Hi, our robot gripper customers move sheet metal, glass and plastic panels, and they wear out a lot of vacuum suction cups. We sell them the stems but not the cups. I want ten cups of our own, 50,000 of each a year, made on our own lines with our own tooling. Works cost should average 30 cents a cup with the tools written off, and remember there are ten sizes to tool up for.

Range A carries 0.4, 0.6, 0.9, 1.8 and 2.1 kg a cup, range B 0.3, 0.6, 0.8, 1.5 and 2.5 kg. That's a straight lift at 0.6 bar below atmosphere with a safety factor of 2, and half those loads sideways. Fitters must tell the ranges apart at a glance. Sheets are clean and dry, metal ones up to 150 °C, and thin ones mustn't be sucked into the air passage. The arm may land 2 degrees out of square, and a sheet may rise 3 mm at most as it's gripped. The 0.3 and 0.4 kg cups land on flats 18 mm wide, placed to within 1 mm. All ten together should stay under 30 g.

The barbed stems are fixed. Shank/barb diameters in mm: 4.5/6.2 for 0.3 kg; 5/7 for 0.4, 0.6 (both) and 0.8; 5.5/7.6 for 0.9; 7.7/10.3 for 1.8 and 2.1; 8.3/11 for 2.5; 11/13.5 for 1.5. From the stem's step to the barb's square back is 4 mm on the three thinnest, 9.5 on the next two and 12 on the thickest; to the tip it's 6.2, 12.7 and 15.2. The tip must never touch the sheet. The step must stay 7 mm clear of a held sheet up to 0.9 kg, 14 mm above that, and 18 mm on the 1.8 kg cup. A cup must let go of the sheet before it leaves its stem.

The designer's answer:

**1. How wide a lip does each load need?**

The vacuum is 0.06 N/mm². The seal forms a little inside the rim, so I count 65% of the lip's area. Pull-off is then 0.06 × 0.65 × π/4 × lip². For 2.5 kg at a factor of 2 we need 2.5 × 9.81 × 2 = 49.05 N. A 40 mm lip stops 0.04 N short, so this cup gets 40.5 mm. The others follow:

| Cup | Load, kg | Lip, mm | Pull-off, N | Factor | Stroke, mm | Step to held sheet, mm |
|---|---|---|---|---|---|---|
| Black | 0.4 | 15 | 6.9 | 1.76 | 1.4 | 8.9 |
| Black | 0.6 | 20 | 12.3 | 2.08 | 0.9 | 8.8 |
| Black | 0.9 | 24.5 | 18.4 | 2.08 | 1.0 | 10.5 |
| Black | 1.8 | 34.5 | 36.5 | 2.06 | 2.6 | 20.9 |
| Black | 2.1 | 37 | 41.9 | 2.04 | 2.0 | 15.5 |
| Amber | 0.3 | 14 | 6.0 | 2.04 | 1.5 | 8.2 |
| Amber | 0.6 | 20 | 12.3 | 2.08 | 1.0 | 9.0 |
| Amber | 0.8 | 23 | 16.2 | 2.06 | 1.0 | 9.0 |
| Amber | 1.5 | 31.5 | 30.4 | 2.07 | 1.0 | 19.5 |
| Amber | 2.5 | 40.5 | 50.2 | 2.05 | 2.0 | 18.0 |

The 0.4 kg cup wants 16 mm, but its flat is 18 mm wide. Placing error takes 1 mm a side, and the skirt can spread by up to 0.5 mm a side as it flattens. That leaves 15 mm, and the factor pays for it. On the 0.8, 0.9, 1.5 and 1.8 kg cups, lips of 22.5, 23.5, 30.5 and 33.5 mm would fall 1 to 4% short. That is less than my uncertainty about the 65%, but a dropped panel can hurt someone. So these lips are 0.5 to 1 mm wider, for factors of 2.06 to 2.08 that pull tests must confirm.

**2. A flat cup, because the sheet may hardly rise**

A bellows cup forgives a crooked landing. But on a 40 mm cup, one fold with two flanks 7 mm wide at 30 degrees closes by 2 × 7 × sin 30° = 7 mm, and we may use 3. A single conical skirt rises 0.9 to 2.6 mm. It also copes with the 2 degrees. The tightest case is the 1.5 kg cup: tipped about one side of its rim, its farthest stud is 22.85 mm away and has 1.0 mm to sink, which is 2.5 degrees.

**3. Silicone at 60 Shore A**

Natural rubber and nitrile both age quickly at 150 °C. Silicone stands it, and the sheets are dry, so its poor resistance to oil doesn't count against it. A softer grade would seal more readily, but the pull would draw its rim inwards and shrink the sealed area. Range A is pigmented black and range B translucent amber, coloured through.

**4. A skirt that bends at the edge and not at the neck**

- The back is 1.1 to 2.5 mm thick at the neck's root, and the skirt thins to 0.4 to 0.7 mm at the rim.
- The ceiling of the hollow is flat and as wide as the shoulder, so the back keeps its thickness right up to the neck.
- The 14 and 15 mm cups have no room for a shoulder, and their skirts spring straight from the neck.
- A flat band 0.3 mm wide under the rim makes first contact.

**5. Keeping thin sheet out of the bore**

With a bare ceiling, a thin sheet could close the bore and cut off the vacuum. Six round studs, 0.3 mm high, stand round the bore under the neck's wall and stop the stroke. The gaps between them are 1.9 to 4.7 mm wide, so air still reaches the bore. They sit inside the neck's outline, clear of the part that bends.

**6. Holding the barb without a clip**

Every shank is 10 to 12.5% larger than its free bore, and that stretch makes the seal. I estimate that friction in a plain bore would hold only one to three times the rated load, which is not safely above pull-off. A screw clip would cure that, but at 3 g each on the four large cups alone it takes the set from 22.5 g to 34.5 g, and it adds a bought part and a fitting step.

So each bore has a groove 0.75 to 1.05 mm deep, with a square ledge that the barb's back catches under. The barb is 12 to 15% wider than the groove, so it sits tight. Below the barb the groove tapers back to the bore before the neck's root, which keeps its full wall.

In a straight pull the most stressed neck is on the 1.5 kg cup, with 1.5 mm of wall outside the groove. There, 30.4 N over π/4 × (15² − 12²) = 63.6 mm² is 0.48 N/mm², low for a rubber that breaks at several N/mm². That average leaves out the barb's stretch, the groove's corners and heat, so repeated pulls at 150 °C must still prove the neck.

**7. Neck height from the stem and the clearance**

Each neck must swallow its stem and still keep the tip off the sheet. The 0.3 kg cup is closest: 9.7 high − 1.5 stroke − 6.2 stem = 2.0 mm. The 1.8 kg cup is 23.5 mm tall because of its 18 mm clearance. Its neck is 16.5 mm across, to stay stiff sideways below the stem.

**8. Ten cheap moulds before ten fast ones**

Injecting liquid silicone gives a shorter cycle, but it needs ten dearer tools with cold runners. In compression moulding, 25 cavities and a six-minute cycle make 50,000 cups in 2,000 shots, or 200 hours. Ten sizes take about 2,000 hours, roughly one press on one shift. So I compression mould all ten.

Each mould has three plates, parting at the rim's upper edge and at the neck's top. That keeps flash off the sealing face and seams off the sides. The bore pin carries a collar that forms the groove. Blowing the cup off it opens the bore by 20 to 38%, which silicone takes. Necks and bores need no draft. The six small cups have a 0.2 mm bead round the neck, which strips from the mould.

**Making**

1. Mill the compound with pigment and curing agent; cut weighed preforms.
2. Press and cure at about 170 °C in cavities 2.5% oversize for shrinkage.
3. Blow the cup off the pin and tear off the flash.
4. Post-cure for four hours at 200 °C, above the working temperature.
5. Check the bore with a pin gauge, to ISO 3302-1 class M2, and the rim on glass.

**Fitting and service**

1. Wet the bore and push the neck over the barb until its top meets the stem's step.
2. Air runs from the lip, between the studs and up the bore into the stem. The cup needs no hose, cable or bought part.
3. When the rim is worn, pull the cup off and push on a new one.

**Check against the brief**

- Factor of 2, straight lift: reached by calculation on nine cups, but only by 2 to 4%, so all of them need pull tests. Missed by calculation at 0.4 kg (1.76), so that cup is rated for half its calculated pull-off, 0.35 kg. Before release, pull tests must confirm that rating or lower it; 0.4 kg would take 7.85 N. Question to the buyer: will 0.35 kg do?
- Slippery sheet: I expect about a tenth less pull, because the rim slides inwards. That would leave the nine cups at factors of 1.83 to 1.87, a miss. For such sheets the lips must be wider, or the buyer must agree to lower loads.
- Half load sideways: to be tested. At a friction of 0.5 the factors equal those in the table, so the 0.4 kg cup falls short here too; its 0.35 kg rating allows 0.175 kg sideways.
- Ranges told apart: met, black and amber.
- 150 °C: within silicone's range; grip when hot to be tested.
- Thin sheet: the studs hold it 0.3 mm off the ceiling; how thin a sheet they can keep out of the bore, and marking, to be tested.
- 2 degrees out of square: met on geometry, 2.5 at worst; sealing to be tested.
- Rise under 3 mm: met, 2.6 at most.
- 18 mm flats: met on the 0.3 kg cup, where lip, placing error and spread take 14 + 2 + 1.2 = 17.2 mm. On the 0.4 kg cup the nominal sizes use up all 18 mm and leave nothing for moulding tolerance. Its lip must be toleranced downwards only from 15 mm, which costs a little more pull, and then be tested.
- Set under 30 g: met, about 22.5 g.
- Step clearance: met, at least 8.2, 15.5 and 20.9 mm against 7, 14 and 18.
- Tip off the sheet: met, 2.0 mm at least.
- Lets go before leaving the stem: to be tested. I estimate 1.4 times pull-off on the 2.5 kg cup, the tightest. But if the vacuum reached the whole lip and not 65% of it, pull-off would be 1.54 times as high. If the stem then lets go first, the bore must be tighter or the ledge deeper.
- 50,000 of each a year: not yet shown. Even if the six-minute cycle holds, 2,000 hours fill one press for 250 shifts of 8 hours, with no time for mould changes, stoppages or scrap. More cavities or part of a second shift must be planned.
- 30 cents a cup: not costed. One-piece cups, simple moulds and no clips serve it. Silicone, press hours, trimming and the ten moulds must be priced before any mould is ordered.

design.py (build123d, millimetres) builds the pieces and their assembly, and ends with product, the parts list, where each made piece names the folder of its shop programs. Its other words: bodies: what moves as one, the first standing still; joints: a tree, each at 0 in the pose drawn; order: each copy with the way it comes from, and how far; show: about six seconds of the product at work; part_of: the larger machine; limbs: a latch, tab or flap that bends as part of its piece; yearly: how many are made in a year; spec: the ratings, loads, sizes and flows of such a product; tools: tool points with their payload.

FILE: design.py
"""Flat push-on vacuum suction cups for robot hands: ten sizes, each one silicone moulding."""

import math
from typing import NamedTuple

from build123d import *


class Socket(NamedTuple):
    """The bore of a neck, to ISO 3302-1 class M2, and the host's barbed stem that it is pushed onto."""
    bore: float
    shank: float  # across the stem; the bore seals by its stretch on it
    groove: float  # across the groove in the bore that takes the barb
    barb: float  # across the barb, which has a square back and stretches the groove
    grip: float  # top of the neck to the groove's ledge, and the stem's step to the back of its barb
    seat: float  # length of the groove at its full width
    taper: float  # over this length the groove closes to the bore again, as the barb's nose does


SOCKET_4 = Socket(bore=4, shank=4.5, groove=5.5, barb=6.2, grip=4, seat=0.8, taper=1.4)
SOCKET_4_5 = Socket(bore=4.5, shank=5, groove=6.1, barb=7, grip=4, seat=0.8, taper=1.4)
SOCKET_5 = Socket(bore=5, shank=5.5, groove=6.7, barb=7.6, grip=4, seat=0.8, taper=1.4)
SOCKET_7 = Socket(bore=7, shank=7.7, groove=9, barb=10.3, grip=9.5, seat=1.2, taper=2)
SOCKET_7_5 = Socket(bore=7.5, shank=8.3, groove=9.6, barb=11, grip=9.5, seat=1.2, taper=2)
SOCKET_10 = Socket(bore=10, shank=11, groove=12, barb=13.5, grip=12, seat=1.2, taper=2)


class Size(NamedTuple):
    lip: float  # across the sealing rim
    neck: float  # across the neck
    socket: Socket
    height: float  # rim to the top of the neck
    skirt: float  # rim to the root of the neck
    shoulder: float  # across the flat top of the skirt; 0 where the skirt springs from the neck
    riser: float  # height of the low step round the shoulder; 0 where the skirt runs right up to it
    root: float  # radius from the neck into the shoulder or skirt
    bead: bool  # a low ridge round the upper neck
    rim: float  # thickness of the lip at its edge
    back: float  # thickness at the neck's root and under the shoulder; from there the skirt only thins
    stud: float  # across a support stud
    load: float  # kilograms asked of the cup on a straight lift


BLACK_37 = Size(lip=37, neck=14.5, socket=SOCKET_7, height=17.5, skirt=4.6, shoulder=23, riser=0.5, root=1,
                bead=False, rim=0.6, back=2.3, stud=2.2, load=2.1)
BLACK_34 = Size(lip=34.5, neck=16.5, socket=SOCKET_7, height=23.5, skirt=5, shoulder=22.5, riser=0, root=1,
                bead=False, rim=0.6, back=2.1, stud=2.2, load=1.8)
BLACK_24 = Size(lip=24.5, neck=11.3, socket=SOCKET_5, height=11.5, skirt=2.7, shoulder=16.5, riser=0, root=0.7,
                bead=True, rim=0.5, back=1.4, stud=1.4, load=0.9)
BLACK_20 = Size(lip=20, neck=9.7, socket=SOCKET_4_5, height=9.7, skirt=2.3, shoulder=14, riser=0, root=0.7,
                bead=True, rim=0.4, back=1.1, stud=1.2, load=0.6)
BLACK_15 = Size(lip=15, neck=9, socket=SOCKET_4_5, height=10.3, skirt=3.3, shoulder=0, riser=0, root=0.7,
                bead=True, rim=0.5, back=1.6, stud=1.2, load=0.4)
AMBER_14 = Size(lip=14, neck=8.5, socket=SOCKET_4, height=9.7, skirt=3, shoulder=0, riser=0, root=0.7,
                bead=True, rim=0.4, back=1.2, stud=1.2, load=0.3)
AMBER_20 = Size(lip=20, neck=9.8, socket=SOCKET_4_5, height=10, skirt=2.5, shoulder=14, riser=0, root=0.7,
                bead=True, rim=0.4, back=1.2, stud=1.2, load=0.6)
AMBER_23 = Size(lip=23, neck=9.5, socket=SOCKET_4_5, height=10, skirt=2.7, shoulder=15.5, riser=0, root=0.7,
                bead=True, rim=0.5, back=1.4, stud=1.2, load=0.8)
AMBER_31 = Size(lip=31.5, neck=15, socket=SOCKET_10, height=20.5, skirt=3, shoulder=21, riser=0, root=0.7,
                bead=False, rim=0.6, back=1.7, stud=1.6, load=1.5)
AMBER_40 = Size(lip=40.5, neck=15.5, socket=SOCKET_7_5, height=20, skirt=4.8, shoulder=26, riser=0.6, root=1,
                bead=False, rim=0.7, back=2.5, stud=2.2, load=2.5)

TOP_RADIUS = 0.4  # outer edge of the neck's top
SHOULDER_RADIUS = 0.5  # shoulder into skirt
RISER_BLEND = 1.5  # foot of the shoulder's step into the skirt
LEAD_IN = 0.3  # radius that guides the stem into the bore
BEAD_DROP = 1.6  # top of the neck to the middle of the bead
BEAD_WIDTH = 1.8
BEAD_RISE = 0.2
GROOVE_RADIUS = 0.3  # roots of the groove; the edge of its ledge stays square to hold the barb
MOUTH = 0.3  # radius from the chamber's flat ceiling into the bore
CEILING_BLEND = 1  # ceiling into the cone under the skirt
LAND = 0.3  # flat sealing band under the rim
STUDS = 6  # they grip the sheet, keep it out of the bore and let air pass between them
STUD_HEIGHT = 0.3  # below the ceiling
STUD_GAP = 0.2  # from the radius of the mouth to a stud
STUD_RADIUS = 0.1  # edge of a stud's end
STUD_ROOT = 0.15  # radius from a stud into the ceiling

ROW_PITCH = 108  # front edge of the amber row to that of the black row
TILT = 5  # degrees that a neck leans on its root to suit the work
LIFT = 25  # how far the host's arm takes a cup up

SHORE_A = 60  # of both compounds; the skirt is stiff enough to keep its rim out under the pull
VACUUM = 0.06  # N/mm2 below the atmosphere
SEALED = 0.65  # share of the lip's area that the vacuum acts on, on a clean, dry sheet
SAFETY = 2  # on a straight lift
GRAVITY = 9.81


def stroke(s):
    """How far the skirt flattens before the studs meet the work."""
    return s.skirt - s.back - STUD_HEIGHT


def stud_circle(s):
    """Radius to the middle of the studs, which stand under the wall of the neck."""
    return s.socket.bore / 2 + MOUTH + STUD_GAP + s.stud / 2


def corner(sketch, r, z):
    """The corner of a half section at radius r and height z."""
    return sketch.vertices().sort_by_distance((r, z, 0))[0]


def half_section(s):
    """Neck with its grooved bore, thick back and tapering skirt, with the radius along x and the height along y."""
    lip, neck, bore, groove = s.lip / 2, s.neck / 2, s.socket.bore / 2, s.socket.groove / 2
    ledge = s.height - s.socket.grip
    seat = ledge - s.socket.seat
    ceiling, hollow = (s.shoulder or s.neck) / 2, s.skirt - s.back
    shoulder = [(s.shoulder / 2, s.skirt)] if s.shoulder else []
    riser = [(s.shoulder / 2 + s.riser, s.skirt - s.riser)] if s.riser else []
    with BuildSketch() as section:
        Polygon((bore, hollow), (ceiling, hollow), (lip - LAND, 0), (lip, 0), (lip, s.rim), *riser, *shoulder,
                (neck, s.skirt), (neck, s.height), (bore, s.height),
                (bore, ledge), (groove, ledge), (groove, seat), (bore, seat - s.socket.taper), align=None)
        fillet(corner(section, neck, s.height), TOP_RADIUS)
        fillet(corner(section, neck, s.skirt), s.root)
        fillet(corner(section, bore, s.height), LEAD_IN)
        fillet([corner(section, groove, z) for z in (ledge, seat)], GROOVE_RADIUS)
        fillet(corner(section, bore, hollow), MOUTH)
        fillet(corner(section, ceiling, hollow), CEILING_BLEND)
        if s.shoulder:
            fillet(corner(section, *shoulder[0]), SHOULDER_RADIUS)
        if s.riser:
            fillet(corner(section, *riser[0]), RISER_BLEND)
        if s.bead:
            middle = s.height - BEAD_DROP
            low, high = (neck, middle - BEAD_WIDTH / 2), (neck, middle + BEAD_WIDTH / 2)
            with BuildLine():
                ThreePointArc(low, (neck + BEAD_RISE, middle), high)
                Line(high, low)
            make_face()
    return section.sketch


def cup(s):
    """One cup, standing on its rim at z = 0 with its bore along z."""
    with BuildPart() as moulding:
        revolve(Plane.XZ * half_section(s), Axis.Z)

        # Support studs round the bore, their ends in one plane
        with BuildSketch(Plane.XY.offset(stroke(s))):
            with PolarLocations(stud_circle(s), STUDS):
                Circle(s.stud / 2)
        extrude(amount=STUD_HEIGHT)
        stud_ends, stud_roots = moulding.edges(Select.LAST).filter_by(GeomType.CIRCLE).group_by(Axis.Z)
        fillet(stud_roots, STUD_ROOT)
        fillet(stud_ends, STUD_RADIUS)
    return moulding.part


def make_black_cup_37():
    return cup(BLACK_37)


def make_black_cup_34():
    return cup(BLACK_34)


def make_black_cup_24():
    return cup(BLACK_24)


def make_black_cup_20():
    return cup(BLACK_20)


def make_black_cup_15():
    return cup(BLACK_15)


def make_amber_cup_14():
    return cup(AMBER_14)


def make_amber_cup_20():
    return cup(AMBER_20)


def make_amber_cup_23():
    return cup(AMBER_23)


def make_amber_cup_31():
    return cup(AMBER_31)


def make_amber_cup_40():
    return cup(AMBER_40)


# Each cup: its sizes, its place along its row, and the row's front edge
CUPS = {
    "Black cup 37": (BLACK_37, -48.5, ROW_PITCH),
    "Black cup 34": (BLACK_34, -11.5, ROW_PITCH),
    "Black cup 24": (BLACK_24, 19, ROW_PITCH),
    "Black cup 20": (BLACK_20, 42, ROW_PITCH),
    "Black cup 15": (BLACK_15, 62, ROW_PITCH),
    "Amber cup 14": (AMBER_14, -58, 0),
    "Amber cup 20": (AMBER_20, -39, 0),
    "Amber cup 23": (AMBER_23, -16, 0),
    "Amber cup 31": (AMBER_31, 12, 0),
    "Amber cup 40": (AMBER_40, 49, 0),
}
SIZES = {name: s for name, (s, _, _) in CUPS.items()}
STANDING = "Amber cup 14"
LIFTED = [name for name in CUPS if name != STANDING]
# Both are bare silicone, coloured through; the amber is translucent and pales toward the thin rim
FINISHES = {"Black": "#141516 rubber", "Amber": "#b0601a translucent rubber"}


def place(name, z=0, across=0):
    """The point at height z on a cup's axis, or so far to the right of it."""
    s, x, front = CUPS[name]
    return (x + across, front + s.lip / 2, z)


def pull_off(s):
    """Newtons that a cup holds on a smooth, level sheet: 12 at 20 mm, 49 at 40 mm."""
    return VACUUM * SEALED * math.pi * s.lip ** 2 / 4


def rating(s):
    """Kilograms on a straight lift: the load asked for, or less where the pull-off doesn't cover it."""
    return min(s.load, round(pull_off(s) / SAFETY / GRAVITY, 2))


def lift(name):
    """A cup only stands on its rim, and is taken away along its bore."""
    return {"name": name, "type": "slide", "on": STANDING, "moves": name, "at": place(name), "axis": [0, 0, 1],
            "range": [0, LIFT], "loose": True}


def flexure(name):
    """How a neck gives on its skirt, while the rim stays on the work."""
    s = SIZES[name]
    if s.shoulder:
        # On a stem that is askew the neck sinks and leans about one side of the rim, until the studs meet the work
        slope = stroke(s) / (s.lip / 2 + stud_circle(s) + s.stud / 2)
        half, low = s.lip / 2, slope * s.lip
        pivot, swing = place(name, across=-s.lip / 2), [0, round(math.degrees(math.asin(slope)), 1)]
    else:
        # On a steep skirt the neck leans each way about its root
        half, low = s.neck / 2 + 2 * BEAD_RISE, 0
        pivot, swing = place(name, s.skirt - s.back), [-TILT, TILT]
    return {"name": f"{name} neck", "of": f"{name}-1", "box": [[-half, -half, low], [half, half, s.height + 1]],
            "at": pivot, "axis": [0, 1, 0], "range": swing}


FLEXURES = [flexure(name) for name in CUPS]


def raised(height):
    return {name: height for name in LIFTED}


def bent(share):
    return {neck["name"]: share * neck["range"][1] for neck in FLEXURES}


if __name__ == "__main__":
    assembly = Compound(children=[
        Location(place("Black cup 37")) * make_black_cup_37(),  # Black cup 37-1
        Location(place("Black cup 34")) * make_black_cup_34(),  # Black cup 34-1
        Location(place("Black cup 24")) * make_black_cup_24(),  # Black cup 24-1
        Location(place("Black cup 20")) * make_black_cup_20(),  # Black cup 20-1
        Location(place("Black cup 15")) * make_black_cup_15(),  # Black cup 15-1
        Location(place("Amber cup 14")) * make_amber_cup_14(),  # Amber cup 14-1
        Location(place("Amber cup 20")) * make_amber_cup_20(),  # Amber cup 20-1
        Location(place("Amber cup 23")) * make_amber_cup_23(),  # Amber cup 23-1
        Location(place("Amber cup 31")) * make_amber_cup_31(),  # Amber cup 31-1
        Location(place("Amber cup 40")) * make_amber_cup_40(),  # Amber cup 40-1
    ])

product = {
    "name": f"Flat push-on silicone vacuum suction cups, {SHORE_A} Shore A, 14 to 40.5 mm",
    "yearly": 50000,
    "part_of": "robot vacuum gripper",
    "pieces": {name: {"folder": name.lower().replace(" ", "_"), "material": "silicone",
                      "finish": FINISHES[name.split()[0]]} for name in CUPS},
    "bodies": {name: [f"{name}-1"] for name in (STANDING, *LIFTED)},
    "joints": [lift(name) for name in LIFTED],
    "limbs": FLEXURES,
    # Rated for a straight lift of a smooth, dry, tight sheet; half of this in shear
    "tools": [{"on": f"{name}-1", "at": place(name), "payload_kg": rating(s)}
              for name, s in SIZES.items()],
    # The cups are only set down side by side; the user wets each bore and pushes it onto a barbed stem of his gripper
    "order": [{"put": [f"{name}-1" for name in CUPS], "from": [0, 0, 1], "travel": LIFT}],
    "show": [
        {"move": raised(LIFT / 2), "seconds": 0.7},
        {"move": raised(0), "seconds": 0.8},
        {"move": bent(1), "seconds": 1},
        {"move": raised(LIFT), "seconds": 1.4},
        {"move": raised(0), "seconds": 1.3},
        {"move": bent(0), "seconds": 0.8},
    ],
    "spec": {
        "grams": 22.5,
        # Air is drawn from under the lip and up the bore into the host's stem
        "flows": [{"of": "air", "bar": -10 * VACUUM, "in": place(name, LAND), "out": place(name, s.height - LEAD_IN),
                   "bore": s.socket.bore} for name, s in SIZES.items()],
        # The stem pulls on the neck, against the vacuum that holds the lip down, until the cup lets go
        "loads": [{"on": f"{name}-1", "newtons": round(pull_off(s)), "way": [0, 0, 1], "at": place(name, s.height)}
                  for name, s in SIZES.items()],
    },
}
